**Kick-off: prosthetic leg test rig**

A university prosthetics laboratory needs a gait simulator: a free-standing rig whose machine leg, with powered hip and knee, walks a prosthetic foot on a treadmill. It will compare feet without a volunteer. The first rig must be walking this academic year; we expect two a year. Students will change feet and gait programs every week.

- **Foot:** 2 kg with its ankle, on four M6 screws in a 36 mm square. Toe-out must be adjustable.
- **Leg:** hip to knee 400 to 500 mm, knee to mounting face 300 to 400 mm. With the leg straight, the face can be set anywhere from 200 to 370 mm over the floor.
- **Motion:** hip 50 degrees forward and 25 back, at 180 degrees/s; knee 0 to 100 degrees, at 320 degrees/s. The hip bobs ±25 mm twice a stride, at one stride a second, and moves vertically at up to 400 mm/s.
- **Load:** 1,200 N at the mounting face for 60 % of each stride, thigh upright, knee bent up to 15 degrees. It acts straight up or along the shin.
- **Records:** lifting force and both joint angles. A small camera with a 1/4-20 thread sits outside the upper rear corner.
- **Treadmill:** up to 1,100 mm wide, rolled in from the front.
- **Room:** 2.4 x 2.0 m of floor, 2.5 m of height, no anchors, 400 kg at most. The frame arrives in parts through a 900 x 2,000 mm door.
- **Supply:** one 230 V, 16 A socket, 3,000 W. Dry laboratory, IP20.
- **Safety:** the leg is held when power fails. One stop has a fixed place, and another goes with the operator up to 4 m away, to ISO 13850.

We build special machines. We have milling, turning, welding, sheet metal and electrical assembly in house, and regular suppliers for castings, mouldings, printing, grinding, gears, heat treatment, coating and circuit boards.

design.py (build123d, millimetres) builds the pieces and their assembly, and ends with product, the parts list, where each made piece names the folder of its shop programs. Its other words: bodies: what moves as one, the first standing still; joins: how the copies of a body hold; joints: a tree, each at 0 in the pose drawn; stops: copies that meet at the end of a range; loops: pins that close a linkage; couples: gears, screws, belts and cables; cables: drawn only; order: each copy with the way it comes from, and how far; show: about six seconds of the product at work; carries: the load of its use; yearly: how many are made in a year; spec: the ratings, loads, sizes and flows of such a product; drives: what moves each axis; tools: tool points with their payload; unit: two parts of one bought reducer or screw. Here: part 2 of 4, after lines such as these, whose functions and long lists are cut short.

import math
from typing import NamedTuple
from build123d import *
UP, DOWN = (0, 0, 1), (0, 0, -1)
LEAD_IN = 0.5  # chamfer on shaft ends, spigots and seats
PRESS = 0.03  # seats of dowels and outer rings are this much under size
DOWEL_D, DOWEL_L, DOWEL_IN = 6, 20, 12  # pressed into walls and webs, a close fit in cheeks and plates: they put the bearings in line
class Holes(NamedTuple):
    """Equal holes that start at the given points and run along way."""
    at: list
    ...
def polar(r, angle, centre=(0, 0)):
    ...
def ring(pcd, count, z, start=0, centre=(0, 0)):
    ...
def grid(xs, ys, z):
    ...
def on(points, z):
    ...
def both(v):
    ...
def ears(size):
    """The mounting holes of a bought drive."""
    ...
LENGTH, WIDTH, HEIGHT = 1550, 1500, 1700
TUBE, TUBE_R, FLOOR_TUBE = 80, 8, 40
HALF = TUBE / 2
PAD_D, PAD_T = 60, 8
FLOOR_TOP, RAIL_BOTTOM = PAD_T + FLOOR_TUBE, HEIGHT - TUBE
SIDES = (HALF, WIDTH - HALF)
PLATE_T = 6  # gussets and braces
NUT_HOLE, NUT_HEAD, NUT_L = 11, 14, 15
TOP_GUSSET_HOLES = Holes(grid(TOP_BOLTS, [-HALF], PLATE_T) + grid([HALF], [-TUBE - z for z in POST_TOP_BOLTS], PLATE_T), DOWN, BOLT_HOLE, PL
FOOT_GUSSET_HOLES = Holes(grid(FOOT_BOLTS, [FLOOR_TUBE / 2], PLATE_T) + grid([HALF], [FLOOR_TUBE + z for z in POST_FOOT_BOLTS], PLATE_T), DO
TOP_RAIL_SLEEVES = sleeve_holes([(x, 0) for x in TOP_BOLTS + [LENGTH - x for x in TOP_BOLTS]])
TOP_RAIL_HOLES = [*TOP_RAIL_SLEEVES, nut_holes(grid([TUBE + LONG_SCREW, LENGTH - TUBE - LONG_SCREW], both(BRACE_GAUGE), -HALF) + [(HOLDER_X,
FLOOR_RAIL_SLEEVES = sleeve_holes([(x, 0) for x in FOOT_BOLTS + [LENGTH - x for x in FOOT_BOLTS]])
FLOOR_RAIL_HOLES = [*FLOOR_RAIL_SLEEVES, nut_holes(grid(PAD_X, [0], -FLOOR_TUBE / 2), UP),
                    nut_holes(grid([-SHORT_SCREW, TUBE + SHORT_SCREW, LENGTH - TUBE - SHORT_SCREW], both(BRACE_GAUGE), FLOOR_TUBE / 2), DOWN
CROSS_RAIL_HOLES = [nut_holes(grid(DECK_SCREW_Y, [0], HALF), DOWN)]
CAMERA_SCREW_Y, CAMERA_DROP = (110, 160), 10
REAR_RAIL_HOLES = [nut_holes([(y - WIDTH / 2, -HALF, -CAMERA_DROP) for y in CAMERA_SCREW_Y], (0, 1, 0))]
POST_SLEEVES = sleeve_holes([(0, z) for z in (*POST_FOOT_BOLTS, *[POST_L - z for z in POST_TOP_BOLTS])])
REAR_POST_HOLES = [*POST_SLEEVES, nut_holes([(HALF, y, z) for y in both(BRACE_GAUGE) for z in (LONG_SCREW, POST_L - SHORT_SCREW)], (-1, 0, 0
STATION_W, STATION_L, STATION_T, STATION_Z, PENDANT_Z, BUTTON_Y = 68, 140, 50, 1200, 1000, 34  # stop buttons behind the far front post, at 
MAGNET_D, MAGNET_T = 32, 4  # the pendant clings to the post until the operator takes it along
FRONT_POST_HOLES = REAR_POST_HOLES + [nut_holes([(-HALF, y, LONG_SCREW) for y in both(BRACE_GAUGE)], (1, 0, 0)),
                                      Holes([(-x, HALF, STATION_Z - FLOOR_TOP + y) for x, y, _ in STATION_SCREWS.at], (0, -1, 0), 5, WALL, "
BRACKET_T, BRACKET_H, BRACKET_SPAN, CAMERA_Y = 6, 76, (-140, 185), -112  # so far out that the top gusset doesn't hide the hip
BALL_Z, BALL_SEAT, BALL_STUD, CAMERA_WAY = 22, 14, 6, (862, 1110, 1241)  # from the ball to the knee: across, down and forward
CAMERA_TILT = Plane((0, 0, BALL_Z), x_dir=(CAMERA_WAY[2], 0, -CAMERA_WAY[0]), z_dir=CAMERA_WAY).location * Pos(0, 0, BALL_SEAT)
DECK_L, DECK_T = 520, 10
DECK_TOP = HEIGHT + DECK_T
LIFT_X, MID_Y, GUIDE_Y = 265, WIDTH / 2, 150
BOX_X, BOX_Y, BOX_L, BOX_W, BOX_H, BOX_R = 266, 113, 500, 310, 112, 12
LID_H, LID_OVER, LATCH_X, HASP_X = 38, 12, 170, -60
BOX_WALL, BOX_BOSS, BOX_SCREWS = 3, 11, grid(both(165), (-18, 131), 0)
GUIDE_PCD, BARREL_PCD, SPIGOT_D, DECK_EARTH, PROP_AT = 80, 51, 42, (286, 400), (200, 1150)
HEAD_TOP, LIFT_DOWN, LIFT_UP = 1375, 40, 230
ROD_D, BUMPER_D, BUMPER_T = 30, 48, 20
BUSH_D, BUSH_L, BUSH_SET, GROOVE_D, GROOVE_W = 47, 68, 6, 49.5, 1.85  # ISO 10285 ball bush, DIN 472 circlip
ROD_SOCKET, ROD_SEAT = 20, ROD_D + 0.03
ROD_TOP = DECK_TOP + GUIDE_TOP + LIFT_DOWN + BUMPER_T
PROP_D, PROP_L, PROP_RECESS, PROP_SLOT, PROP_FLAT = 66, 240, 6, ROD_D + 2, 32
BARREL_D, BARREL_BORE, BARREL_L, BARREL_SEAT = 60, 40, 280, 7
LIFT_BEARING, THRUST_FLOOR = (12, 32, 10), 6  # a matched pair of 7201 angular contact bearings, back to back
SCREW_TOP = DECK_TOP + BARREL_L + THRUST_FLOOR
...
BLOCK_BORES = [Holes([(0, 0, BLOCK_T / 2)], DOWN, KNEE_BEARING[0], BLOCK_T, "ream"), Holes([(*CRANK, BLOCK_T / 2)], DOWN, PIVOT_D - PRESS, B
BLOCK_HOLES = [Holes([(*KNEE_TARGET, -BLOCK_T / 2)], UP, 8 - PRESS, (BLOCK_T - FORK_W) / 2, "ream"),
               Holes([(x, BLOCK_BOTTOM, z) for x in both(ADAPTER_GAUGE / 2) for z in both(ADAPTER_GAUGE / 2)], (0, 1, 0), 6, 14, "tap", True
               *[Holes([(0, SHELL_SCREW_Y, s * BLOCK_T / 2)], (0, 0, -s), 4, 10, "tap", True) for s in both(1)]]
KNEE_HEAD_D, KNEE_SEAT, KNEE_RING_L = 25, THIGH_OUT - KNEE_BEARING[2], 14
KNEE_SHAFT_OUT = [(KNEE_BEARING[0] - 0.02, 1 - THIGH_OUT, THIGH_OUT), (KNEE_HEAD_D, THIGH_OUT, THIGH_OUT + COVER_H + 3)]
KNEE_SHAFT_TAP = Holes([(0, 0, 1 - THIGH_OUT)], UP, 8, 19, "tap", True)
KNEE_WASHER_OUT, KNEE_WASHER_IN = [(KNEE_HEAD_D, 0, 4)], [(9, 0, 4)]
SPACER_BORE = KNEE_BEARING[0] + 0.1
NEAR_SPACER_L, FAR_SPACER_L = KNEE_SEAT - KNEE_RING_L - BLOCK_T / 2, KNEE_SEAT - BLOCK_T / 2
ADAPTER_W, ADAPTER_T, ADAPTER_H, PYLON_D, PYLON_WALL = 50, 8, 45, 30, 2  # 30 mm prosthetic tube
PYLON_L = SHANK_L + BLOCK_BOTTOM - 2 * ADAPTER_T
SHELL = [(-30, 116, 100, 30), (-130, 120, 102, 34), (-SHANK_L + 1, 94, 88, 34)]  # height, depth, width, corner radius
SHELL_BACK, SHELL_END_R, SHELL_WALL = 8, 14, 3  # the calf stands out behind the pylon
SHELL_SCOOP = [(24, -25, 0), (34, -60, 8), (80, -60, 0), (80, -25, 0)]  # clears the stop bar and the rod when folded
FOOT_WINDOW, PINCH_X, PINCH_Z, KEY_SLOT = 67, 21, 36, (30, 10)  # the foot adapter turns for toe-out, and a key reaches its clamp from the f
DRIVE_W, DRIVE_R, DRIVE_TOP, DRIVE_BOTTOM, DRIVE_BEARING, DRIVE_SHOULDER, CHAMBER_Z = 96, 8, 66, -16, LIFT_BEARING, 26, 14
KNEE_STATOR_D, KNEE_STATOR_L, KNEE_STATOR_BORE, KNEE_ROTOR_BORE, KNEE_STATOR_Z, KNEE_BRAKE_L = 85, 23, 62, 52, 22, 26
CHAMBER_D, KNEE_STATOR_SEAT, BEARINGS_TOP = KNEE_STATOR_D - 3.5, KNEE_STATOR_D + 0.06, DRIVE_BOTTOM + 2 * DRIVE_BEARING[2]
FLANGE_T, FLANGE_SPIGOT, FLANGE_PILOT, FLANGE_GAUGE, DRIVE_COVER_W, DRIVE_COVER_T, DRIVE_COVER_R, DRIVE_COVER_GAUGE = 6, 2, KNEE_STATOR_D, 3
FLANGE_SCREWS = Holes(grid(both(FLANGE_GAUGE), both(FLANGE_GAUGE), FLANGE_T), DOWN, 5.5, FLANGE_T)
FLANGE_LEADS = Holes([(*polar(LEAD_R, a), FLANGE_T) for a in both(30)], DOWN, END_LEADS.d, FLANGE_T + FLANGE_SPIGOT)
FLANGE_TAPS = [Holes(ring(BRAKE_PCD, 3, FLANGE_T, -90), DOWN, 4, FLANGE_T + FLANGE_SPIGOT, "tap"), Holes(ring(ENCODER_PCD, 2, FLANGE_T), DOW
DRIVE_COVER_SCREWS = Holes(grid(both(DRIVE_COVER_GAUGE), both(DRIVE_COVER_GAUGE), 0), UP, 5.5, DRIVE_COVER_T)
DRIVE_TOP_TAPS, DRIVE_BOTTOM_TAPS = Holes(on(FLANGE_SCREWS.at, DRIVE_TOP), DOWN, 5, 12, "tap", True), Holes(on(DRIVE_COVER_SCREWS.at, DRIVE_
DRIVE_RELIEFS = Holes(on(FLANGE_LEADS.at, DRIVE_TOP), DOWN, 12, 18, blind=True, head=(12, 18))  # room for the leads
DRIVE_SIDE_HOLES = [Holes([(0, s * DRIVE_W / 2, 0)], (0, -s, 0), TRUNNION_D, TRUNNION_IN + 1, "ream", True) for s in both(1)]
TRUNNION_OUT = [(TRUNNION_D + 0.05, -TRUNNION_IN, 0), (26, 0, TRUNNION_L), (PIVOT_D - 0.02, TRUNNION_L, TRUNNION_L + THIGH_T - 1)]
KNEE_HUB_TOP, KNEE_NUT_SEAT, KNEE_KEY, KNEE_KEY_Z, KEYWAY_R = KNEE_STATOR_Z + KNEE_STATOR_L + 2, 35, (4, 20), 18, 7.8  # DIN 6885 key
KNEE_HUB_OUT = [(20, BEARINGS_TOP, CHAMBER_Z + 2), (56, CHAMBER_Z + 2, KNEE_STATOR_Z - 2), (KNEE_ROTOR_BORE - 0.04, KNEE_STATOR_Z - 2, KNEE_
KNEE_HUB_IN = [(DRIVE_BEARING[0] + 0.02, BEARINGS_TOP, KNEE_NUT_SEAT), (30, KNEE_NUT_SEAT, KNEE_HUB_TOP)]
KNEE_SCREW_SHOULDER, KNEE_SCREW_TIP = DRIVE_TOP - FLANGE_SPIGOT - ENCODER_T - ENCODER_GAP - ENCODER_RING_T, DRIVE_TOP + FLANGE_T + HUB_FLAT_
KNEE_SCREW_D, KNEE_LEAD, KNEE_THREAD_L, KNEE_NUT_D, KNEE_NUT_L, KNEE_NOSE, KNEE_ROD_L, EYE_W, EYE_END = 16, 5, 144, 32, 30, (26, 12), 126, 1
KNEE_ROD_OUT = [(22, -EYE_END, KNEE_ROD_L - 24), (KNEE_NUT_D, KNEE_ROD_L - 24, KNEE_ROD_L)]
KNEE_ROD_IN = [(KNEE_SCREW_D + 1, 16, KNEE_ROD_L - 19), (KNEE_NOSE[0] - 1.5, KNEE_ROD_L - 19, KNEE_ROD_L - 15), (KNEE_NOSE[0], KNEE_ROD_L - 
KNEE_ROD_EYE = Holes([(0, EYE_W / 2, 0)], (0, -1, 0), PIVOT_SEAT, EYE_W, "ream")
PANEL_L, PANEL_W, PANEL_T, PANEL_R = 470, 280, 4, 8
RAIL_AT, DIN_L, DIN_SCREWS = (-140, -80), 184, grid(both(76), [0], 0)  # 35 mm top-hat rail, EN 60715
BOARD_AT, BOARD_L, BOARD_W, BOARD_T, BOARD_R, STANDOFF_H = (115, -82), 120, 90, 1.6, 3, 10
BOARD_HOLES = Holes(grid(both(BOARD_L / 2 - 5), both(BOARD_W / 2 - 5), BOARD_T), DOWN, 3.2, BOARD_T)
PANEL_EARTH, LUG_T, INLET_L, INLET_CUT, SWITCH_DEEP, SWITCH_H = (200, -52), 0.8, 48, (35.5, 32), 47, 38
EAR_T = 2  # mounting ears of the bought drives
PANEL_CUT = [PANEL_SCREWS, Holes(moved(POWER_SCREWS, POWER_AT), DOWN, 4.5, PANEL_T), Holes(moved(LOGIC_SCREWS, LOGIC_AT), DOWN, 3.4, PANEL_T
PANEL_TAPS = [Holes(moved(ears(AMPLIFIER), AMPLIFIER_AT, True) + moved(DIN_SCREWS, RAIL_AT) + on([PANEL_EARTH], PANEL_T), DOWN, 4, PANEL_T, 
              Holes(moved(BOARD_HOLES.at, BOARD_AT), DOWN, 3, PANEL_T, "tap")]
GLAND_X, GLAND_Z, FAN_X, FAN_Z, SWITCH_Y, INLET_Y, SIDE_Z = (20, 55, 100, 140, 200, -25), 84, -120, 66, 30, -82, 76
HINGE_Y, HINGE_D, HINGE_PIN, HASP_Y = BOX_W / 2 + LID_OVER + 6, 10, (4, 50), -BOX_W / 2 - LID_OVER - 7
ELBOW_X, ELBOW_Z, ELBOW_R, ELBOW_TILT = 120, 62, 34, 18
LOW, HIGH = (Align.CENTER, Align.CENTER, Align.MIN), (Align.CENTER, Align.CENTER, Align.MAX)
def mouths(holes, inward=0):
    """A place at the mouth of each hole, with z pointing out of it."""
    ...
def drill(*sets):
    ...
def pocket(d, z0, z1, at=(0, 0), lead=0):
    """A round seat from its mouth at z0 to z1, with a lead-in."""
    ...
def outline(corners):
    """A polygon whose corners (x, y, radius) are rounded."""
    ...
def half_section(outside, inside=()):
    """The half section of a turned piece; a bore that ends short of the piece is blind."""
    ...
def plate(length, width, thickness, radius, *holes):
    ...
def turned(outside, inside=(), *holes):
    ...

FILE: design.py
def make_push_tube():
    with BuildPart() as piece:
        revolve(half_section(PUSH_OUT, PUSH_IN), Axis.Z)
        with Locations(*[(0, y, 0) for y in both(PUSH_FLATS / 2 + 2)]):
            Box(ROD_D, 4, PUSH_FLAT_L, align=LOW, mode=Mode.SUBTRACT)
    return piece.part


def make_cell_flexure():
    with BuildPart() as piece:
        revolve(half_section(FLEXURE_OUT), Axis.Z)
        with BuildSketch(Plane.XZ):
            with Locations((NECK_D / 2, NECK_SPAN[0])):
                RectangleRounded(COLLAR_D, NECK_SPAN[1] - NECK_SPAN[0], NECK_R, align=Align.MIN)
            with Locations((RELIEF[0] / 2, COLLAR_TOP)):
                Rectangle(COLLAR_D, RELIEF[1], align=Align.MIN)
        revolve(axis=Axis.Z, mode=Mode.SUBTRACT)
        drill(FLEXURE_SCREWS)
    return piece.part


def case_outline(radius):
    with BuildSketch() as sketch:
        with Locations((CASE_L / 2, 0)):
            SlotCenterToCenter(CASE_L, 2 * radius)
    return sketch.sketch


def make_belt_case():
    """Its floor also clamps the outer rings of the screw's bearings."""
    with BuildPart() as piece:
        extrude(Pos(0, 0, -CASE_SKIRT) * case_outline(CASE_R), CASE_H + CASE_SKIRT)
        extrude(Pos(0, 0, CASE_FLOOR) * case_outline(CASE_R - CASE_WALL), CASE_H, mode=Mode.SUBTRACT)
        pocket(BARREL_D, -CASE_SKIRT, 0, lead=LEAD_IN)
        pocket(CASE_BORE, 0, CASE_FLOOR)
        drill(CASE_SCREWS, CASE_TAPS, CASE_ACCESS)
    return piece.part


def make_motor_plate():
    with BuildPart() as piece:
        extrude(outline(MOTOR_PLATE), MOTOR_PLATE_T, dir=UP)
        pocket(SERVO_PILOT, MOTOR_PLATE_T, 0, (BELT_C, 0), LEAD_IN)
        with BuildSketch():
            with Locations(*on(CASE_TAPS.at, 0)):
                SlotCenterToCenter(TENSION, MOTOR_PLATE_SLOT)
        extrude(amount=MOTOR_PLATE_T, mode=Mode.SUBTRACT)
        drill(MOTOR_PLATE_TAPS)
    return piece.part


# ---- Head and hip ----
def make_head():
    with BuildPart() as piece:
        with BuildSketch():
            RectangleRounded(HEAD_L, HEAD_W, HEAD_R)
        extrude(amount=-HEAD_H)
        with BuildSketch(Plane.XY.offset(-HEAD_ROOF)):
            RectangleRounded(HEAD_L - 2 * HEAD_WALL, HEAD_W - 2 * HEAD_WALL, HEAD_POCKET_R)
        extrude(amount=HEAD_ROOF - HEAD_H, mode=Mode.SUBTRACT)
        for y in both(GUIDE_Y):
            pocket(ROD_SEAT, 0, -ROD_SOCKET, (0, y), LEAD_IN)
        pocket(FLEXURE_SEAT, 0, -HEAD_ROOF)
        drill(*HEAD_HOLES)
    return piece.part


def cheek_outline(grow=0, top=HIP_TOP):
    """The hip housing from the side: straight walls, a sloping chin and a round about the axis."""
    r, front = HIP_R + grow, HIP_FRONT - grow
    chin = (front, CHIN_Y - grow * math.tan(math.radians(CHIN / 2)))
    with BuildSketch() as sketch:
        with BuildLine():
            Polyline((r, 0), (r, top), (front, top), chin, polar(r, 180 + CHIN))
            ThreePointArc(polar(r, 180 + CHIN), (0, -r), (r, 0))
        make_face()
        fillet(sketch.vertices().sort_by_distance((*chin, 0))[0], GUARD_R + grow)
    return sketch.sketch


def make_near_cheek():
    with BuildPart() as piece:
        extrude(cheek_outline(), CHEEK_T, dir=UP)
        pocket(REDUCER_SEAT, 0, CHEEK_T, lead=LEAD_IN)
        drill(*NEAR_CHEEK_HOLES, NEAR_CHEEK_DOWELS, HIP_PIN)
    return piece.part


def make_far_cheek():
    with BuildPart() as piece:
        extrude(cheek_outline(), CHEEK_T, dir=UP)
        pocket(STUB_FLANGE_D, 0, STUB_FLANGE_T, lead=LEAD_IN)
        pocket(CABLE_WAY, 0, CHEEK_T)
        drill(*FAR_CHEEK_HOLES, FAR_CHEEK_TARGET, HIP_PIN)
    return piece.part


def make_hip_wall():
    with BuildPart() as piece:
        Box(2 * CHEEK_IN, HIP_WALL_L, HIP_WALL_T, align=(Align.CENTER, Align.MIN, Align.MIN))
        drill(*HIP_WALL_HOLES)
    return piece.part


def make_hatch_wall():
    with BuildPart() as piece:
        Box(2 * CHEEK_IN, HIP_WALL_L, HIP_WALL_T, align=(Align.CENTER, Align.MIN, Align.MIN))
        with BuildSketch():
            with Locations((0, HATCH_Y)):
                RectangleRounded(*HATCH_WAY)
        extrude(amount=HIP_WALL_T, mode=Mode.SUBTRACT)
        drill(*HATCH_WALL_HOLES)
    return piece.part


def make_hip_hatch():
    return plate(HATCH_W, HATCH_L, HATCH_T, HATCH_R, HATCH_SCREWS, HATCH_TAPS)


def make_hip_guard():
    with BuildPart() as piece:
        extrude(cheek_outline(GUARD_T, GUARD_TOP), HOUSING_W / 2, both=True)
        extrude(cheek_outline(), HOUSING_W / 2, both=True, mode=Mode.SUBTRACT)
        drill(*GUARD_HOLES)
    return piece.part


def make_motor_can():
    return turned(CAN_OUT, CAN_IN, *CAN_HOLES)


def make_end_plate():
    return turned(END_OUT, END_IN, *END_HOLES)


def make_rotor_hub():
    with BuildPart() as piece:
        revolve(half_section(HUB_OUT, HUB_IN), Axis.Z)
        with Locations((HUB_FLAT + HUB_SHAFT / 2, 0, HUB_TIP)):  # the flat drives the brake's disc
            Box(HUB_SHAFT, HUB_SHAFT, HUB_FLAT_L, align=LOW, mode=Mode.SUBTRACT)
        drill(HUB_SCREWS)
    return piece.part


def make_hip_stub():
    with BuildPart() as piece:
        revolve(half_section(STUB_OUT, STUB_IN), Axis.Z)
        with BuildSketch(Plane.XY.offset(STUB_GROOVE)):
            Circle(HIP_BEARING[0] / 2)
            Circle(STUB_GROOVE_D / 2, mode=Mode.SUBTRACT)
        extrude(amount=GROOVE_W, mode=Mode.SUBTRACT)
        drill(STUB_TAPS)
    return piece.part


def make_hip_cap():
    """Centres the near thigh plate on the reducer's output."""
    with BuildPart() as piece:
        revolve(half_section(HIP_CAP_OUT), Axis.Z)
        pocket(*HIP_CAP_IN[0], lead=LEAD_IN)
        drill(HIP_CAP_SCREWS)
    return piece.part


# ---- Thigh ----
def thigh_plate():
    with BuildSketch() as sketch:
        add(outline(THIGH))
        for x, y, w, h in WINDOWS:
            with Locations((x, y)):
                RectangleRounded(w, h, WINDOW_R, mode=Mode.SUBTRACT)
    return sketch.sketch


def make_near_plate():
    with BuildPart() as piece:
        extrude(thigh_plate(), THIGH_T, dir=UP)
        pocket(OUTPUT_PILOT, THIGH_T, 0, lead=LEAD_IN)
        pocket(KNEE_BEARING[1] - PRESS, THIGH_T, THIGH_T - KNEE_BEARING[2], KNEE, LEAD_IN)
        pocket(KNEE_SHOULDER, THIGH_T, 0, KNEE)
        drill(*NEAR_PLATE_HOLES)
    return piece.part


def make_far_plate():
    with BuildPart() as piece:
        extrude(thigh_plate(), THIGH_T, dir=UP)
        for centre, bearing, shoulder in (((0, 0), HIP_BEARING, HIP_SHOULDER), (KNEE, KNEE_BEARING, KNEE_SHOULDER)):
            pocket(bearing[1] - PRESS, 0, bearing[2], centre, LEAD_IN)
            pocket(shoulder, 0, THIGH_T, centre)
        drill(*FAR_PLATE_HOLES)
    return piece.part


def make_thigh_web():
    with BuildPart() as piece:
        Box(2 * THIGH_IN, WEB_L, WEB_T, align=LOW)
        drill(*WEB_HOLES)
    return piece.part


def thigh_cover(pivots):
    x, y, w, h = RECESS
    with BuildPart() as piece:
        extrude(outline(THIGH), COVER_H, dir=UP)
        fillet(piece.edges().group_by(Axis.Z)[-1], COVER_EDGE)
        extrude(offset(outline(THIGH), -COVER_WALL), COVER_H - COVER_WALL, dir=UP, mode=Mode.SUBTRACT)
        with Locations(*COVER_SCREWS):
            Cylinder(BOSS_D / 2, COVER_H - 1, align=LOW)
        drill(Holes(on(COVER_SCREWS, COVER_H), DOWN, 4.5, COVER_H, head=(WELL_D, COVER_H - WELL_FLOOR)))
        with BuildSketch(Plane.XY.offset(COVER_H)):
            with Locations(*[(VENT_X, v) for v in VENT_Y]):
                SlotOverall(VENT_L, VENT_W)
        extrude(amount=-COVER_WALL, mode=Mode.SUBTRACT)
        if pivots:
            with BuildSketch(Plane.XY.offset(COVER_H - 1)):
                with Locations((x, y)):
                    RectangleRounded(w + 2 * COVER_WALL, h + 2 * COVER_WALL, 12 + COVER_WALL)
            extrude(amount=1 - RECESS_DEEP - COVER_WALL)
            with BuildSketch(Plane.XY.offset(COVER_H)):
                with Locations((x, y)):
                    RectangleRounded(w, h, 12)
            extrude(amount=-RECESS_DEEP, mode=Mode.SUBTRACT)
            pocket(HIP_CAP_D + 2, COVER_H, 0)
            pocket(KNEE_HEAD_D + 3, COVER_H, 0, KNEE)
    return piece.part


def make_near_cover():
    return thigh_cover(pivots=True)


def make_far_cover():
    with BuildPart() as piece:
        mirror(thigh_cover(pivots=False), Plane.XY)
    return piece.part


# ---- Knee and shank ----
def make_stop_bar():
    return turned(BAR_OUT)


def make_trunnion():
    return turned(TRUNNION_OUT)


def make_drive_body():
    """Holds the screw's bearings below and the knee's stator above."""
    with BuildPart() as piece:
        with BuildSketch(Plane.XY.offset(DRIVE_BOTTOM)):
            RectangleRounded(DRIVE_W, DRIVE_W, DRIVE_R)
        extrude(amount=DRIVE_TOP - DRIVE_BOTTOM)
        pocket(KNEE_STATOR_SEAT, DRIVE_TOP, KNEE_STATOR_Z, lead=LEAD_IN)
        pocket(CHAMBER_D, DRIVE_TOP, CHAMBER_Z)
        pocket(DRIVE_BEARING[1], DRIVE_BOTTOM, BEARINGS_TOP, lead=LEAD_IN)
        pocket(DRIVE_SHOULDER, DRIVE_BOTTOM, CHAMBER_Z)
        drill(DRIVE_TOP_TAPS, DRIVE_BOTTOM_TAPS, DRIVE_RELIEFS, *DRIVE_SIDE_HOLES)
    return piece.part


def make_knee_hub():
    """Carries the rotor on the screw, and passes the lock nut's preload to the bearings."""
    with BuildPart() as piece:
        revolve(half_section(KNEE_HUB_OUT, KNEE_HUB_IN), Axis.Z)
        with Locations((KEYWAY_R / 2, 0, BEARINGS_TOP)):
            Box(KEYWAY_R, KNEE_KEY[0], KNEE_NUT_SEAT - BEARINGS_TOP, align=LOW, mode=Mode.SUBTRACT)
    return piece.part


def make_motor_flange():
    """Closes the knee's motor, with the encoder's reader inside and the brake outside."""
    with BuildPart() as piece:
        with BuildSketch():
            RectangleRounded(DRIVE_W, DRIVE_W, DRIVE_R)
        extrude(amount=FLANGE_T)
        Cylinder(FLANGE_PILOT / 2, FLANGE_SPIGOT, align=HIGH)
        pocket(ENCODER_PILOT, -FLANGE_SPIGOT, FLANGE_T, lead=LEAD_IN)
        drill(FLANGE_SCREWS, FLANGE_LEADS, *FLANGE_TAPS)
    return piece.part


def make_bearing_cover():
    # Shims under it take up the width of the outer rings; they are left out
    return plate(DRIVE_COVER_W, DRIVE_COVER_W, DRIVE_COVER_T, DRIVE_COVER_R, DRIVE_COVER_SCREWS, Holes([(0, 0, 0)], UP, DRIVE_SHOULDER, DRIVE_COVER_T))


def make_knee_rod():
    with BuildPart() as piece:
        revolve(half_section(KNEE_ROD_OUT, KNEE_ROD_IN), Axis.Z)
        with Locations(*[(0, y, 0) for y in both(EYE_W / 2 + 5)]):
            Box(30, 10, 2 * EYE_END, mode=Mode.SUBTRACT)
        drill(KNEE_ROD_EYE)
    return piece.part


def make_knee_block():
    """A fork on the knee shaft, whose horns are the crank."""
    with BuildPart() as piece:
        extrude(outline(BLOCK), BLOCK_T / 2, both=True)
        with BuildSketch(Plane.YZ):
            with Locations((FORK_FLOOR + 60, 0)):
                SlotOverall(120, FORK_W)
        extrude(amount=HORN_X, both=True, mode=Mode.SUBTRACT)
        drill(*BLOCK_BORES, *BLOCK_HOLES)
        for holes in BLOCK_BORES:
            for face in both(BLOCK_T / 2):
                pocket(holes.d, face, 0, holes.at[0][:2], LEAD_IN)
    return piece.part


def make_knee_shaft():
    return turned(KNEE_SHAFT_OUT, (), KNEE_SHAFT_TAP)


def make_knee_washer():
    return turned(KNEE_WASHER_OUT, KNEE_WASHER_IN)


def spacer_steps(length):
    return [(KNEE_HEAD_D, 0, length)], [(SPACER_BORE, 0, length)]


def make_near_spacer():
    return turned(*spacer_steps(NEAR_SPACER_L))


def make_far_spacer():
    return turned(*spacer_steps(FAR_SPACER_L))


def make_pylon():
    with BuildPart() as piece:
        Cylinder(PYLON_D / 2, PYLON_L, align=LOW)
        Cylinder(PYLON_D / 2 - PYLON_WALL, PYLON_L, align=LOW, mode=Mode.SUBTRACT)
    return piece.part


def calf(inset):
    """The shank's skin along z, or the room inside it."""
    with BuildPart() as body:
        for k, (z, depth, width, r) in enumerate(SHELL):
            last = k == len(SHELL) - 1
            with BuildSketch(Plane.XY.offset(z + inset * last)):
                with Locations((0 if last else SHELL_BACK, 0)):
                    RectangleRounded(depth - 2 * inset, width - 2 * inset, r - inset)
        loft()
        fillet(body.faces().sort_by(Axis.Z)[0].edges(), SHELL_END_R - inset)
    return body.part


def make_shank_shell():
    screws = [Holes([(0, s * SHELL[1][2] / 2, SHELL_SCREW_Y)], (0, -s, 0), 4.5, 30, head=(WELL_D, (SHELL[1][2] - BLOCK_T) / 2 - WELL_FLOOR)) for s in both(1)]
    with BuildPart() as piece:
        add(calf(0))
        add(calf(SHELL_WALL), mode=Mode.SUBTRACT)
        with Locations(*[Plane((0, s * BLOCK_T / 2, SHELL_SCREW_Y), z_dir=(0, s, 0)) for s in both(1)]):
            Cylinder(BOSS_D / 2, (SHELL[0][2] - BLOCK_T) / 2 - 1, align=LOW)
        drill(*screws)
        extrude(Plane.XZ * outline(SHELL_SCOOP), SHELL[1][2], both=True, mode=Mode.SUBTRACT)
        pocket(FOOT_WINDOW, -SHANK_L, ADAPTER_T - SHANK_L)
        with BuildSketch(Plane.XZ):
            with Locations((PINCH_X, PINCH_Z - SHANK_L)):
                SlotOverall(*KEY_SLOT)
        extrude(amount=-SHELL[1][2], mode=Mode.SUBTRACT)
    return piece.part


# ---- Control box ----
def make_mounting_plate():
    return plate(PANEL_L, PANEL_W, PANEL_T, PANEL_R, *PANEL_CUT, *PANEL_TAPS)

def make_controller_board():
    return plate(BOARD_L, BOARD_W, BOARD_T, BOARD_R, BOARD_HOLES)


# ---- Standard parts and bought units ----
CAP_HEADS = {3: (5.5, 2.5), 4: (7, 3), 5: (8.5, 4), 6: (10, 5), 8: (13, 6), 10: (16, 8), 12: (18, 10)}  # ISO 4762: head, key
CAMERA_D, CAMERA_PITCH, CAMERA_SCREW_L = 6.35, 1.27, 12.7  # 1/4-20 UNC camera thread
CAP_HEADS[CAMERA_D] = (9.5, 4.76)


def hexagon(across, z0, z1, mode=Mode.ADD):
    with BuildSketch(Plane.XY.offset(z0)) as sketch:
        RegularPolygon(across / 2, 6, major_radius=False)
    extrude(sketch.sketch, z1 - z0, mode=mode)


def disc(d, z0, z1, at=(0, 0), mode=Mode.ADD):
    with Locations((*at, z0)):
        Cylinder(d / 2, z1 - z0, align=LOW, mode=mode)


def block(x0, x1, y0, y1, z0, z1, mode=Mode.ADD):
    with Locations((x0, y0, z0)):
        Box(x1 - x0, y1 - y0, z1 - z0, align=Align.MIN, mode=mode)


def hoop(bore, d, z0, z1):
    with BuildPart() as piece:
        disc(d, z0, z1)
        pocket(bore, z0, z1)
    return piece.part


def make_screw(m, length):
    head, key = CAP_HEADS[m]
    with BuildPart() as piece:
        disc(m, -length, 0)
        disc(head, 0, m)
        ends = piece.edges().sort_by(Axis.Z)
        chamfer([ends[0], ends[-1]], 0.08 * m)
        hexagon(key, 0.45 * m, m, Mode.SUBTRACT)
    return piece.part


def make_deck_screw():
    with BuildPart() as piece:
        disc(8, -25, 0)
        Cone(4, 8.96, 4.96, align=HIGH)
        hexagon(5, -3.5, 0, Mode.SUBTRACT)
    return piece.part


def make_rivet_nut():
    """As set, flush with the wall."""
    with BuildPart() as piece:
        disc(NUT_HOLE, -NUT_L, 0)  # the collar that folds out behind the wall is left off
        Cone(NUT_HOLE / 2, NUT_HEAD / 2, (NUT_HEAD - NUT_HOLE) / 2, align=HIGH)
        pocket(8, 0, -NUT_L)
        pocket(9, 0, 8 - NUT_L)
    return piece.part


def make_set_screw():
    with BuildPart() as piece:
        disc(4, -5, 0)
        hexagon(2, -2, 0, Mode.SUBTRACT)
    return piece.part


def make_dowel(d, length):
    with BuildPart() as piece:
        disc(d, 0, length)
        chamfer(piece.edges().filter_by(GeomType.CIRCLE), min(0.6, d / 10))
    return piece.part


def make_inner_ring(bore, d, width):
    return hoop(bore, bore + 0.32 * (d - bore), 0, width)


def make_outer_ring(bore, d, width):
    """With its balls and seals, which stand back from its faces."""
    with BuildPart() as piece:
        disc(d, 0, width)
        pocket(bore + 0.32 * (d - bore) + 0.3, 0, width)
        for face, seal in ((0, 0.5), (width, width - 0.5)):
            pocket(bore + 0.66 * (d - bore), face, seal)
    return piece.part


def make_flanged_bush(bore, d, length, flange, t):
    with BuildPart() as piece:
        disc(d, t - length, 0)
        disc(flange, 0, t)
        pocket(bore, t - length, t)
    return piece.part


def make_cable_bush(bore, hole, wall):
    """Its split end snaps out behind the wall."""
    with BuildPart() as piece:
        disc(hole + 3, 0, 1)
        disc(hole - 0.1, -wall - 0.1, 0)
        with Locations((0, 0, -wall - 0.1)):
            Cone(hole / 2 - 0.3, hole / 2 + 0.4, 1.5, align=HIGH)
        pocket(bore, 1, -wall - 2)
        with Locations(Pos(0, 0, -0.3 * wall), Pos(0, 0, -0.3 * wall) * Rot(0, 0, 90)):
            Box(2 * hole, 1.2, wall + 2, align=HIGH, mode=Mode.SUBTRACT)
    return piece.part


def make_stub_clip():
    with BuildPart() as piece:
        disc(44.5, 0, 1.75, (-0.9, 0))
        pocket(STUB_GROOVE_D, 0, 1.75)
        block(15, 25, -2.8, 2.8, 0, 2, Mode.SUBTRACT)
    return piece.part


def make_circlip():
    with BuildPart() as piece:
        disc(GROOVE_D, 0, 1.75)
        pocket(BUSH_D - 5, 0, 1.75, (1, 0))
        block(15, 26, -6, 6, 0, 2, Mode.SUBTRACT)
    return piece.part


def make_guide_clip():
    with BuildPart() as piece:
        add(hoop(7, 14, 0, 0.9))
        block(0, 8, -2.9, 2.9, 0, 1, Mode.SUBTRACT)
    return piece.part


def make_lock_nut(bore, across, height):
    with BuildPart() as piece:
        hexagon(across, 0, height)
        pocket(bore, 0, height)
    return piece.part


def make_key(width, length):
    with BuildPart() as piece:
        with BuildSketch(Plane.YZ):
            SlotOverall(length, width, rotation=90)
        extrude(amount=width)
    return piece.part


def make_pad():
    with BuildPart() as piece:
        disc(PAD_D, 0, PAD_T)
        disc(8, PAD_T, PAD_T + 16)
    return piece.part


def make_cable_holder():
    with BuildPart() as piece:
        disc(38, -38, 0)
        fillet(piece.edges().sort_by(Axis.Z)[0], 6)
        disc(8, 0, 16)
        drill(Holes([(0, -19, -20)], (0, 1, 0), 24, 38))
    return piece.part


def make_cable_clip():
    with BuildPart() as piece:
        block(-12, 12, -12, 12, 0, 3)
        with BuildSketch(Plane.YZ):
            with Locations((0, 14)):
                Circle(13)
                Circle(11, mode=Mode.SUBTRACT)
        extrude(amount=2.5, both=True)
    return piece.part


def make_cable_tie(span):
    """Drawn tight round two cables, with its head."""
    with BuildPart() as piece:
        with BuildSketch():
            SlotOverall(span + 2.4, 12.4)
            with Locations((span / 2 + 3, 0)):
                Rectangle(5, 6)
            SlotOverall(span, 10, mode=Mode.SUBTRACT)
        extrude(amount=2.4, both=True)
    return piece.part


def make_ball_head():
    # Base, clamped ball and stud are one piece
    with BuildPart() as piece:
        disc(22, 0, BALL_Z - 2)
        with Locations((0, 0, BALL_Z)):
            Sphere(9)
        for d, z0, z1 in ((8, -BALL_SEAT, -3), (18, -3, 0), (CAMERA_D, 0, BALL_STUD)):
            with Locations(CAMERA_TILT * Pos(0, 0, z0)):
                Cylinder(d / 2, z1 - z0, align=LOW)
        pocket(CAMERA_D, 0, 8)
    return piece.part


def make_camera():
    with BuildPart() as piece:
        disc(26, 0, 36)
        disc(18, 36, 46)
        pocket(13, 46, 44)
        pocket(CAMERA_D, 0, 8)
    return piece.part


def make_lift_screw():
    with BuildPart() as piece:
        disc(10, -LIFT_THREAD_L - 13, -LIFT_THREAD_L)
        add(hoop(7, 11, -LIFT_THREAD_L - 11, -LIFT_THREAD_L - 10.05), mode=Mode.SUBTRACT)
        disc(LIFT_SCREW_D, -LIFT_THREAD_L, 0)
        disc(LIFT_BEARING[0], 0, 34)
        disc(10, 34, 62)
        add(Pos(3.2, 0, 48) * make_key(3, 22), mode=Mode.SUBTRACT)
    return piece.part


def make_ball_nut(screw, d, length, nose, nose_l):
    with BuildPart() as piece:
        disc(d, 0, length)
        chamfer(piece.edges().sort_by(Axis.Z)[-1], 0.8)
        disc(nose, -nose_l, 0)
        pocket(screw, 0, length)
        pocket(screw + 0.4, -nose_l, 0)
    return piece.part


KNEE_KEY_AT = Pos(KEYWAY_R - 0.3 - KNEE_KEY[0], 0, KNEE_KEY_Z)


def make_knee_screw():
    with BuildPart() as piece:
        disc(KNEE_SCREW_D, DRIVE_BOTTOM - KNEE_THREAD_L, DRIVE_BOTTOM)
        disc(DRIVE_BEARING[0], DRIVE_BOTTOM, KNEE_SCREW_SHOULDER)
        disc(HUB_SHAFT - 0.02, KNEE_SCREW_SHOULDER, KNEE_SCREW_TIP)
        add(KNEE_KEY_AT * make_key(*KNEE_KEY), mode=Mode.SUBTRACT)
        block(HUB_FLAT, HUB_SHAFT, -HUB_SHAFT, HUB_SHAFT, KNEE_SCREW_TIP - HUB_FLAT_L, KNEE_SCREW_TIP, Mode.SUBTRACT)  # the flat drives the brake's disc
    return piece.part


def make_load_cell():
    with BuildPart() as piece:
        disc(CELL_D, 0, CELL_H)
        chamfer(piece.edges().filter_by(GeomType.CIRCLE), 1)
        disc(20, CELL_H, CELL_H + 11)
        pocket(CELL_THREAD[0], 0, FLEXURE_STUD + 2)
    return piece.part


def make_switch(reach):
    """An M8 inductive switch with its lock nut, which seats on z = 0."""
    with BuildPart() as piece:
        disc(8, -reach, SWITCH_L - reach)
        hexagon(13, 0, 4)
    return piece.part


def pitch_r(teeth):
    return teeth * BELT_PITCH / (2 * math.pi)


BELT_SLANT = math.asin((pitch_r(SCREW_TEETH) - pitch_r(MOTOR_TEETH)) / BELT_C)
BELT_RUN = BELT_C * math.cos(BELT_SLANT)


def make_pulley(teeth, bore, key, phase, hub_side):
    """The teeth are centred on z = 0; the hub lies to one side, with a set screw over the key."""
    r = pitch_r(teeth) - 0.572
    with BuildPart() as piece:
        with BuildSketch(Plane.XY.offset(-8.5)):
            Circle(r)
            with PolarLocations(r, teeth, phase):
                SlotOverall(4.4, 3.2, mode=Mode.SUBTRACT)
        extrude(amount=17)
        for z in (-10, 8.5):
            disc(2 * r + 5, z, z + 1.5)
        disc(bore + 15, *sorted((10 * hub_side, 18 * hub_side)))
        pocket(bore, -18, 18)
        block(0, bore / 2 + 0.45 * key, -key / 2, key / 2, -18, 18, Mode.SUBTRACT)
        drill(Holes([(bore / 2 + 7.5, 0, PULLEY_SCREW * hub_side)], (-1, 0, 0), 4, 7))
    return piece.part


def on_belt(s, h):
    """The point s along the belt, clockwise from the top of the screw's pulley, and h outside its pitch line."""
    r1, r2, a = pitch_r(SCREW_TEETH), pitch_r(MOTOR_TEETH), BELT_SLANT
    if s < BELT_RUN:
        return (r1 + h) * math.sin(a) + s * math.cos(a), (r1 + h) * math.cos(a) - s * math.sin(a)
    if (s := s - BELT_RUN) < r2 * (math.pi - 2 * a):
        return polar(r2 + h, math.degrees(math.pi / 2 - a - s / r2), (BELT_C, 0))
    if (s := s - r2 * (math.pi - 2 * a)) < BELT_RUN:
        return BELT_C + (r2 + h) * math.sin(a) - s * math.cos(a), -(r2 + h) * math.cos(a) - s * math.sin(a)
    return polar(r1 + h, math.degrees(a - math.pi / 2 - (s - BELT_RUN) / r1))


def make_belt():
    tooth = [(-1.6, -0.6), (-1.2, -1.7), (-0.5, -2.4), (0.5, -2.4), (1.2, -1.7), (1.6, -0.6)]
    r1, r2, slant = pitch_r(SCREW_TEETH) + 1.17, pitch_r(MOTOR_TEETH) + 1.17, 90 - math.degrees(BELT_SLANT)
    with BuildPart() as piece:
        with BuildSketch():
            with BuildLine():
                big = CenterArc((0, 0), r1, slant, 360 - 2 * slant)
                small = CenterArc((BELT_C, 0), r2, -slant, 2 * slant)
                Line(big @ 1, small @ 0)
                Line(small @ 1, big @ 0)
            make_face()
            Polygon(*[on_belt((k + 0.5) * BELT_PITCH + u, h) for k in range(BELT_TEETH) for u, h in tooth][::-1], align=None, mode=Mode.SUBTRACT)
        extrude(amount=BELT_W / 2, both=True)
    return piece.part


SERVO_HOLES = Holes(ring(SERVO_PCD, 4, 8, 45), DOWN, 5.5, 8)


def make_servo_case():
    with BuildPart() as piece:
        with BuildSketch():
            RectangleRounded(SERVO_W, SERVO_W, 6)
        extrude(amount=SERVO_L)
        with BuildSketch(Plane.XY.offset(8)):  # flutes over the screws
            with PolarLocations(SERVO_PCD / 2 + 6, 4, 45):
                SlotOverall(26, 14)
        extrude(amount=SERVO_L, mode=Mode.SUBTRACT)
        disc(62, SERVO_L, SERVO_L + SERVO_CAP)
        fillet(piece.edges().sort_by(Axis.Z)[-1], 6)
        block(SERVO_W / 2, SERVO_W / 2 + 16, -12, 12, SERVO_L - 40, SERVO_L - 12)  # power and brake plug
        block(28, 46, -9, 9, SERVO_L + 6, SERVO_L + 22)  # encoder plug
        disc(SERVO_PILOT - 0.03, -3, 0)
        pocket(16.2, -3, 40)
        drill(SERVO_HOLES)
    return piece.part


def make_servo_shaft():
    with BuildPart() as piece:
        disc(16, -34, 39.9)
        add(Pos(5, 0, -19) * make_key(5, 26), mode=Mode.SUBTRACT)
    return piece.part


def make_reducer_housing():
    with BuildPart() as piece:
        disc(REDUCER_D, -REDUCER_DEPTH, OUTPUT_Z - 1)
        chamfer(piece.edges().filter_by(GeomType.CIRCLE), 0.8)
        disc(REDUCER_FLANGE_D, 0, REDUCER_FLANGE_T)
        drill(Holes(ring(REDUCER_PCD, 12, 0), UP, 5.5, REDUCER_FLANGE_T))
        pocket(OUTPUT_D + 0.9, OUTPUT_Z, 2)
        pocket(44.9, OUTPUT_Z, -REDUCER_DEPTH)
    return piece.part


OUTPUT_TAPS = Holes(ring(OUTPUT_PCD, 12, OUTPUT_Z), DOWN, 5, 7.5)
INPUT_TAPS = Holes(ring(INPUT_PCD, 6, INPUT_Z), UP, 4, 4.5)


def make_reducer_output():
    with BuildPart() as piece:
        disc(OUTPUT_D, 2.3, OUTPUT_Z)
        chamfer(piece.edges().filter_by(GeomType.CIRCLE), 0.5)
        pocket(OUTPUT_PILOT, OUTPUT_Z, OUTPUT_Z - 2)
        pocket(44.9, OUTPUT_Z, 0)
        drill(OUTPUT_TAPS)
    return piece.part


def make_reducer_input():
    with BuildPart() as piece:
        disc(44, INPUT_Z, OUTPUT_Z + 1)
        disc(INPUT_D, INPUT_Z, -REDUCER_DEPTH - 0.4)
        pocket(36, INPUT_Z, OUTPUT_Z + 1)
        drill(INPUT_TAPS)
    return piece.part


def make_stator(d, length, bore):
    with BuildPart() as piece:
        add(hoop(bore, d, 0, length))
        with PolarLocations(bore / 2, 24):
            Box(2.4, 1.2, length, align=LOW, mode=Mode.SUBTRACT)
    return piece.part


def make_windings(d, length, bore):
    with BuildPart() as piece:
        for z in (-WINDING_H, length):
            add(hoop(bore + 2.6, d - 2 * STATOR_RIM, z, z + WINDING_H))
        ends = piece.edges().filter_by(GeomType.CIRCLE).group_by(Axis.Z)
        chamfer(ends[0] + ends[-1], 1.8)
    return piece.part


def make_rotor(bore, length, stator_bore):
    with BuildPart() as piece:
        add(hoop(bore, stator_bore - 1.2, -2, length + 2))
        with PolarLocations(stator_bore / 2 - 0.6, 28):
            Box(6, 0.5, 3 * length, mode=Mode.SUBTRACT)
    return piece.part


def brake_holes(length):
    return Holes(ring(BRAKE_PCD, 3, -length, 90), UP, 4.5, length, head=(8, length - 10))


ENCODER_HOLES = Holes(ring(ENCODER_PCD, 2, ENCODER_T), DOWN, 3.4, ENCODER_T, head=(6, 3))
READER_HOLES = Holes(grid(both(READER_PITCH / 2), [READER_Y], -10), UP, 3.4, 10, head=(6, 3))


def make_brake_body(length):
    with BuildPart() as piece:
        disc(BRAKE_D, -length, 0)
        pocket(20.4, 0, -length)
        pocket(48.4, -2, -6.4)
        drill(brake_holes(length))
    return piece.part


def make_brake_disc():
    with BuildPart() as piece:
        disc(20, -14, -1)
        disc(48, -6.2, -2.2)
        pocket(HUB_SHAFT, 0, -14)
        block(HUB_FLAT, 7, -4, 4, -14, -1)
    return piece.part


def make_encoder_body():
    with BuildPart() as piece:
        disc(ENCODER_D, 0, ENCODER_T)
        disc(ENCODER_PILOT - 0.02, -3, 0)
        pocket(HUB_SHAFT + 2, -3, ENCODER_T)
        drill(ENCODER_HOLES)
    return piece.part


def make_knee_ring():
    with BuildPart() as piece:
        disc(51, 0, 10)
        disc(KNEE_HEAD_D, 10, KNEE_RING_L)
        pocket(KNEE_BEARING[0], 0, KNEE_RING_L)
    return piece.part


def make_knee_reader():
    with BuildPart() as piece:
        block(-18, 18, READER_Y - 17, READER_Y + 8, -10, 0)
        drill(READER_HOLES)
    return piece.part


ADAPTER_HOLES = Holes(grid(both(ADAPTER_GAUGE / 2), both(ADAPTER_GAUGE / 2), ADAPTER_T), DOWN, 6.6, ADAPTER_T)
FOOT_TAPS = Holes(on(ADAPTER_HOLES.at, 0), UP, 6, ADAPTER_T)  # the foot is screwed on from below, with the shell in place


def make_adapter(holes):
    with BuildPart() as piece:
        with BuildSketch():
            RectangleRounded(ADAPTER_W, ADAPTER_W, 7)
        extrude(amount=ADAPTER_T)
        disc(37, ADAPTER_T, ADAPTER_H)
        block(12, 26, -8, 8, PINCH_Z - 7, ADAPTER_H)
        pocket(PYLON_D, ADAPTER_H, ADAPTER_T, lead=LEAD_IN)
        block(0, 27, -1, 1, 16, ADAPTER_H, Mode.SUBTRACT)
        drill(holes, Holes([(PINCH_X, 8, PINCH_Z)], (0, -1, 0), 5, 16), Holes([(PINCH_X, 8, PINCH_Z)], (0, -1, 0), 5.5, 7, head=(9.5, 0)))
    return piece.part


def make_eared_unit(size):
    """A drive in its case, with a row of plugs at each end and two mounting ears."""
    w, l, h = size
    with BuildPart() as piece:
        block(-w / 2, w / 2, -l / 2 - 12, l / 2 + 12, 0, EAR_T)
        block(-w / 2, w / 2, -l / 2, l / 2, 0, h - 6)
        for y in both(l / 2 - 9):
            block(4 - w / 2, w / 2 - 4, y - 6, y + 6, 0, h)
        drill(Holes(on(ears(size), EAR_T), DOWN, 4.5, EAR_T))
    return piece.part


def make_supply(size, taps):
    l, w, h = size
    with BuildPart() as piece:
        block(-l / 2, l / 2, -w / 2, w / 2, 0, h)
        block(l / 2 - 17, l / 2, -w / 2, w / 2, h - 12, h, Mode.SUBTRACT)  # the terminals' end
        with Locations((-8, 0, h)):
            with GridLocations(10, 0, int(l / 14), 1):
                Box(3, w - 30, 2, mode=Mode.SUBTRACT)
        drill(taps)
    return piece.part


def make_din_rail():
    with BuildPart() as piece:
        block(-DIN_L / 2, DIN_L / 2, -13.5, 13.5, 0, 7.5)
        block(-DIN_L / 2, DIN_L / 2, -17.5, 17.5, 6.5, 7.5)
        block(-DIN_L / 2, DIN_L / 2, -12.5, 12.5, 1, 7.5, Mode.SUBTRACT)
        drill(Holes(on(DIN_SCREWS, 1), DOWN, 4.5, 1))
    return piece.part


def make_din_unit(width, depth, height):
    """Switchgear whose foot hooks under the lips of the rail; its terminals lie on the two shoulders."""
    with BuildPart() as piece:
        block(-width / 2, width / 2, -depth / 2, depth / 2, 4, 45)
        block(-width / 2, width / 2, -20, 20, 45, height)
        block(-width / 2, width / 2, -16.9, 16.9, 4, 7.5, Mode.SUBTRACT)
        block(-width / 2, width / 2, -17.5, 17.5, 6.5, 7.5, Mode.SUBTRACT)
    return piece.part


def make_standoff():
    with BuildPart() as piece:
        hexagon(5.5, 0, STANDOFF_H)
        disc(3, -5, 0)
        pocket(3, STANDOFF_H, STANDOFF_H - 6)
    return piece.part


def make_earth_lug():
    with BuildPart() as piece:
        disc(8.5, 0, LUG_T)
        block(-2, 2, -9, 0, 0, LUG_T)
        block(-2.5, 2.5, -18, -8, 0, 5)
        pocket(4.3, 0, LUG_T)
    return piece.part


def make_gland():
    with BuildPart() as piece:
        disc(16, -9, 0)
        hexagon(20, 0, 5)
        disc(16, 5, 9)
        hexagon(19, 9, 17)
        disc(17, 17, 22)
        fillet(piece.edges().sort_by(Axis.Z)[-1], 3)
        pocket(10, 22, -9)
    return piece.part


def make_elbow():
    with BuildPart() as piece:
        with BuildSketch():
            Circle(15)
            Circle(10, mode=Mode.SUBTRACT)
        revolve(axis=Axis((ELBOW_R, 0, 0), (0, 1, 0)), revolution_arc=90)
        add(Pos(ELBOW_R, 0, ELBOW_R) * Rot(0, 90, 0) * make_lock_nut(20, 33, 20))
        add(make_lock_nut(26, 33, 4))
        add(hoop(20, 25, -11, 0))
    return piece.part


FAN_TAPS = Holes(grid(both(25), both(25), 0), DOWN, 4, 10)


def make_fan():
    # Frame and hub, without the blades
    with BuildPart() as piece:
        with BuildSketch():
            RectangleRounded(60, 60, 4)
        extrude(amount=-25)
        pocket(57, 0, -25)
        disc(26, -23, 0)
        for turn in (0, 90):
            with Locations(Rot(0, 0, turn)):
                Box(58, 3, 3, align=HIGH)
        drill(FAN_TAPS)
    return piece.part


def make_stop_button():
    # Head and collar are one piece, without the 5 mm of travel
    with BuildPart() as piece:
        disc(29.5, 0, 11)
        disc(40, 20, 39)
        fillet(piece.edges().sort_by(Axis.Z)[-1], 9)
        disc(18, 11, 20)
    return piece.part


def make_reset_button():
    with BuildPart() as piece:
        disc(29.5, 0, 11)
        pocket(23, 11, 9)
    return piece.part


def make_button_case(length, *holes):
    # Base, lid and the contacts inside are one piece
    with BuildPart() as piece:
        with BuildSketch():
            RectangleRounded(STATION_W, length, 6)
        extrude(amount=STATION_T)
        fillet(piece.edges().group_by(Axis.Z)[-1], 2)
        drill(*holes)
    return piece.part


def make_main_switch():
    # Handle and front plate are one piece
    with BuildPart() as piece:
        with BuildSketch():
            RectangleRounded(48, 48, 4)
        extrude(amount=6)
        disc(40, 6, 16)
        block(-5, 5, -19, 19, 16, 32)
        disc(22, -13, 0)
    return piece.part


def make_switch_contacts():
    with BuildPart() as piece:
        with Locations((0, 0, -13)):
            Box(36, SWITCH_H, SWITCH_DEEP - 13, align=HIGH)
    return piece.part


def make_inlet():
    w, h = (v / 2 for v in INLET_CUT)
    with BuildPart() as piece:
        block(-w - 2, w + 2, -h - 2, h + 2, 0, 3)
        block(0.15 - w, w - 0.15, 0.2 - h, h - 0.2, -INLET_L, 0)
        block(-w - 0.55, w + 0.55, -6, 6, -BOX_WALL - 3, -BOX_WALL)  # snap arms
        block(-14.5, 14.5, -10.5, 10.5, -18, 3, Mode.SUBTRACT)
    return piece.part


def wall_place(side, along, z, depth=0):
    """On the outside of the box's near, far, rear or front wall, with z pointing out."""
    way = {"near": (0, -1, 0), "far": (0, 1, 0), "rear": (1, 0, 0), "front": (-1, 0, 0)}[side]
    at = (along, way[1] * (BOX_W / 2 - depth), z) if way[1] else (way[0] * (BOX_L / 2 - depth), along, z)
    return Plane(at, x_dir=Vector(UP).cross(Vector(way)), z_dir=way).location


def box_outline(z, grow):
    with BuildSketch(Plane.XY.offset(z)) as sketch:
        RectangleRounded(BOX_L + 2 * grow, BOX_W + 2 * grow, BOX_R + grow)
    return sketch.sketch


def knuckles(z, below, *spans):
    """Of the lid's two hinges on the far rim"""
    for x in both(LATCH_X):
        for x0, x1 in spans:
            block(x + x0, x + x1, BOX_W / 2, HINGE_Y, z - below, z - below + HINGE_D / 2)
            with Locations(Plane((x + x0, HINGE_Y, z), z_dir=(1, 0, 0))):
                Cylinder(HINGE_D / 2, x1 - x0, align=LOW)
                Cylinder(HINGE_PIN[0] / 2 + (-0.02 if below else 0.1), x1 - x0, align=LOW, mode=Mode.SUBTRACT)


def make_box_base():
    with BuildPart() as piece:
        extrude(box_outline(0, 0), BOX_H)
        fillet(piece.edges().group_by(Axis.Z)[0], 4)
        extrude(box_outline(BOX_H - 6, LID_OVER), 6)
        extrude(box_outline(BOX_WALL, -BOX_WALL), BOX_H, mode=Mode.SUBTRACT)
        with Locations(*BOX_SCREWS):
            Cylinder(8, BOX_BOSS, align=LOW)
        drill(Holes(on(BOX_SCREWS, BOX_BOSS), DOWN, 6.6, BOX_BOSS))
        block(HASP_X - 12, HASP_X + 12, -BOX_W / 2 - LID_OVER - 14, -BOX_W / 2 - 2, BOX_H - 4, BOX_H)
        pocket(7, BOX_H, BOX_H - 4, (HASP_X, HASP_Y))
        knuckles(BOX_H, HINGE_D / 2, (-HINGE_PIN[1] / 2, -12.5), (12.5, HINGE_PIN[1] / 2))
        fan = wall_place("far", FAN_X, FAN_Z)
        openings = [(16.2, [wall_place("far", x, GLAND_Z) for x in GLAND_X]), (25.2, [wall_place("near", ELBOW_X, ELBOW_Z)]),
                    (22.3, [wall_place("rear", SWITCH_Y, SIDE_Z)]), (4.5, [fan * Pos(p) for p in FAN_TAPS.at])]
        for d, places in openings:
            with Locations(*places):
                Cylinder(d / 2, BOX_WALL, align=HIGH, mode=Mode.SUBTRACT)
        with Locations(fan, wall_place("rear", 105, FAN_Z)):  # air slots
            with GridLocations(8, 0, 6, 1):
                Box(5, 40, BOX_WALL, align=HIGH, mode=Mode.SUBTRACT)
        with Locations(wall_place("rear", INLET_Y, SIDE_Z)):
            Box(*INLET_CUT, BOX_WALL, align=HIGH, mode=Mode.SUBTRACT)
    return piece.part


def make_box_lid():
    """Hinged at the far side and screwed shut through its eye, so that only a tool opens the way to the mains."""
    with BuildPart() as piece:
        extrude(box_outline(0, LID_OVER), 18)
        extrude(box_outline(18, 4), LID_H - 18)
        fillet(piece.edges().group_by(Axis.Z)[-1], 8)
        extrude(box_outline(0, -BOX_WALL), LID_H - BOX_WALL, mode=Mode.SUBTRACT)
        block(HASP_X - 12, HASP_X + 12, -BOX_W / 2 - LID_OVER - 14, -BOX_W / 2 - 2, 0, 14)
        pocket(7, 14, 0, (HASP_X, HASP_Y))
        knuckles(0, 0, both(12))
    return piece.part


def make_latch():
    """A latch that draws the rims of base and lid together; z points away from the wall."""
    with BuildPart() as piece:
        block(-24, 24, -18, 22, -7, 6)
        fillet(piece.edges().filter_by(Axis.X).group_by(Axis.Z)[-1], 4)
        block(-24, 24, -6, 18, -7, 0, Mode.SUBTRACT)
    return piece.part


# ---- Where the pieces stand ----
def seats(place, *sets):
    """The places of the screws in these holes."""
    return [place * mouth for holes in sets for mouth in mouths(holes, holes.head[1] if holes.head else 0)]


def frame_at(origin, x_dir, z_dir):
    return Plane(origin, x_dir=x_dir, z_dir=z_dir).location


def at(place, *points):
    return [(place * Pos(*p)).position for p in points]


def lay(body, points, radius):
    """A stretch of cable on one body: straight between the points, and bent to the radius at each."""
    ways = [(b - a).normalized() for a, b in zip(points, points[1:])]
    needs = [0, *[radius * math.tan(math.radians(u.get_angle(v) / 2)) for u, v in zip(ways, ways[1:])], 0]
    room = [min(1, (b - a).length / (p + q + 1e-9)) for a, b, p, q in zip(points, points[1:], needs, needs[1:])]
    stations = [(points[0], ways[0])]
    for k, (u, v) in enumerate(zip(ways, ways[1:])):
        corner, trim, angle = points[k + 1], needs[k + 1] * min(room[k:k + 2]), math.radians(u.get_angle(v))
        middle = [(corner + (v - u).normalized() * trim * math.tan(angle / 4), (u + v).normalized())] if angle > 0.7 else []
        stations += [(corner - u * trim, u), *middle, (corner + v * trim, v)]
    stations.append((points[-1], ways[-1]))
    kept = [s for s, before in zip(stations, [None] + stations) if not before or (s[0] - before[0]).length > 0.5]
    return [[body, [round(c, 2) for c in p], [round(c, 4) for c in way]] for p, way in kept]


def tie(a, b, part, across):
    """A cable tie, part of the way from a to b, whose long side lies across."""
    way = (b - a).normalized()
    return frame_at(a + (b - a) * part, Vector(across) - way * way.dot(Vector(across)), way)


FLIP, ACROSS = Rot(180, 0, 0), Rot(0, 0, 90)
ENDS = ((0, 1), (LENGTH, -1))  # x of each end of the frame, and the way inward
TOP_RAILS, FLOOR_RAILS = ([Pos(0, y, z) for y in SIDES] for z in (HEIGHT - HALF, PAD_T + FLOOR_TUBE / 2))
FRONT_POSTS, REAR_POSTS = [Pos(HALF, y, FLOOR_TOP) for y in SIDES], [Pos(LENGTH - HALF, y, FLOOR_TOP) * Rot(0, 0, 180) for y in SIDES]
SLEEVES = [place * mouth for places, holes in ((FLOOR_RAILS, FLOOR_RAIL_SLEEVES), (TOP_RAILS, TOP_RAIL_SLEEVES), (FRONT_POSTS + REAR_POSTS, POST_SLEEVES))
           for place in places for mouth in mouths(holes[0], HALF)]
DECK_RAILS = [Pos(x, MID_Y, HEIGHT - HALF) * ACROSS for x in (HALF, DECK_L - HALF)]
REAR_RAIL = Pos(LENGTH - HALF, MID_Y, HEIGHT - HALF) * ACROSS
TUBES = {"Floor rail": (FLOOR_RAILS, FLOOR_RAIL_HOLES), "Front post": (FRONT_POSTS, FRONT_POST_HOLES), "Rear post": (REAR_POSTS, REAR_POST_HOLES),
         "Top rail": (TOP_RAILS, TOP_RAIL_HOLES), "Cross rail": (DECK_RAILS, CROSS_RAIL_HOLES), "Rear rail": ([REAR_RAIL], REAR_RAIL_HOLES)}
NUT_TUBES, RIVET_NUTS = zip(*[(f"{name}-{k}", seat) for name, (places, sets) in TUBES.items() for k, place in enumerate(places, 1)
                              for seat in seats(place, *[holes for holes in sets if holes.d == NUT_HOLE])])


def caps(rails, span):
    return [place * frame_at((x, 0, 0), (0, 1, 0), (way, 0, 0)) for place in rails for x, way in zip(span, both(1))]


def gusset(x, inward, y, out, z, holes):
    """A gusset on the face at y that looks toward out, and its bolts."""
    place = frame_at((x, y + out * PLATE_T * (out == inward), z), (inward, 0, 0), (0, -inward, 0))
    return place, [frame_at((x + inward * u, y + out * PLATE_T, z + v), (1, 0, 0), (0, out, 0)) for u, v, _ in holes.at], out


OUTER_FACES = ((0, -1), (WIDTH, 1))
TOP_GUSSETS = [gusset(x, inward, y, out, HEIGHT, TOP_GUSSET_HOLES) for x, inward in ENDS for y, out in OUTER_FACES]
FOOT_GUSSETS = ([gusset(x, inward, y, out, PAD_T, FOOT_GUSSET_HOLES) for x, inward in ENDS for y, out in OUTER_FACES]
                + [gusset(0, 1, y - out * TUBE, -out, PAD_T, FOOT_GUSSET_HOLES) for y, out in OUTER_FACES])
GUSSET_BOLTS = [bolt for _, bolts, _ in TOP_GUSSETS + FOOT_GUSSETS for bolt in bolts]
BRACES = ([frame_at((x + inward * TUBE, y, RAIL_BOTTOM), (inward, 0, 0), DOWN) for x, inward in ENDS for y in SIDES]
          + [frame_at((x, y, FLOOR_TOP), UP, (way, 0, 0)) for x, way in ((TUBE, 1), (LENGTH - TUBE, -1), (0, -1)) for y in SIDES])
DECK = Pos(0, 0, HEIGHT)
STATION, PENDANT = (frame_at((HALF, y, z), (-1, 0, 0), (0, 1, 0)) for y, z in ((WIDTH, STATION_Z), (WIDTH + MAGNET_T, PENDANT_Z)))
BRACKET = frame_at((LENGTH, 0, HEIGHT - HALF - CAMERA_DROP), (0, 1, 0), (1, 0, 0))
BALL_HEAD = BRACKET * Pos(CAMERA_Y, 0, 0) * FLIP
CAMERA = BALL_HEAD * CAMERA_TILT
PROP = frame_at((PROP_AT[0], PROP_AT[1] - PROP_L / 2, DECK_TOP + PROP_FLAT), UP, (0, 1, 0))

LIFT = Pos(LIFT_X, MID_Y, 0)
GUIDES = [LIFT * Pos(0, y, 0) for y in both(GUIDE_Y)]
BUMPERS = [place * end for end in (Pos(0, 0, HEAD_TOP), Pos(0, 0, ROD_TOP) * FLIP) for place in GUIDES]
BARREL, SCREW, CASE, BELT = (LIFT * Pos(0, 0, z) for z in (DECK_TOP, SCREW_TOP, CASE_Z, BELT_Z))
SERVO, HEAD = LIFT * Pos(BELT_C, 0, SERVO_Z), LIFT * Pos(0, 0, HEAD_TOP)
FLEXURE, ABOUT = HEAD * Pos(0, 0, -HEAD_ROOF), Rot(0, 0, 180)
HIP = HEAD * Pos(HIP_BACK, 0, -HIP_DROP) * Rot(90, 0, 0)
REDUCER = HIP * Pos(0, 0, REDUCER_Z)
END_PLATE, STATOR = REDUCER * Pos(0, 0, CAN_END), REDUCER * Pos(0, 0, STATOR_Z) * FLIP
BRAKE = END_PLATE * Pos(0, 0, -END_T)
NEAR_CHEEK, FAR_CHEEK, NEAR_PLATE, FAR_PLATE = (HIP * Pos(0, 0, z) for z in (CHEEK_IN, -HOUSING_W / 2, THIGH_IN, -THIGH_OUT))
HIP_WALLS = [HIP * Pos(x, HIP_WALL_Y, 0) * Rot(0, turn, 0) for x, turn in ((HIP_FRONT, 90), (HIP_R, -90))]
HIP_DRIVE = HIP_WALLS[1] * Pos(0, HATCH_Y, 0)
HATCH = HIP_DRIVE * Pos(0, 0, -HATCH_T)
WEBS = [HIP * Pos(x, WEB_Y, 0) * Rot(0, turn, 0) * Pos(0, 0, -WEB_T / 2) for x, turn in zip(WEB_X, (90, -90))]
KNEE_DRIVE = WEBS[1] * Pos(0, 0, WEB_T)
CHEEK_PINS, WEB_PINS = ([seat * Pos(0, 0, -DOWEL_IN) for place in places for seat in seats(place, *holes)] for places, holes in ((HIP_WALLS, WALL_DOWELS), (WEBS, WEB_DOWELS)))
HIP_PINS, BAR_ENDS, TRUNNION_SEATS = ([HIP * Pos(*p) * turn for turn in (Pos(), FLIP)] for p in (HIP_PIN.at[0], BAR_AT, TRUNNION))
KNEE_AXIS = HIP * Pos(*KNEE)
SHANK = KNEE_AXIS * Rot(0, 0, KNEE_BENT)
CALF = SHANK * Rot(-90, 0, 0)
ADAPTERS = [CALF * Pos(0, 0, BLOCK_BOTTOM) * FLIP, CALF * Pos(0, 0, -SHANK_L)]
CRANK_AT, TRUNNION_AT = (SHANK * Pos(*CRANK)).position, (HIP * Pos(*TRUNNION)).position
DRIVE_WAY = (TRUNNION_AT - CRANK_AT).normalized()
DRIVE, KNEE_ROD = (frame_at(at, Vector(0, 1, 0).cross(DRIVE_WAY), DRIVE_WAY) for at in (TRUNNION_AT, CRANK_AT))
FLANGE, DRIVE_COVER, KNEE_STATOR = (DRIVE * Pos(0, 0, z) for z in (DRIVE_TOP, DRIVE_BOTTOM - DRIVE_COVER_T, KNEE_STATOR_Z))
KNEE_BRAKE = FLANGE * Pos(0, 0, FLANGE_T) * FLIP
ENCODERS = [END_PLATE * Pos(0, 0, END_SPIGOT), FLANGE * Pos(0, 0, -FLANGE_SPIGOT) * FLIP]
TRUNNIONS, EYES = ([place * Rot(turn, 0, 0) * Pos(0, 0, w / 2) for turn in (90, -90)] for place, w in ((DRIVE, DRIVE_W), (KNEE_ROD, EYE_W)))
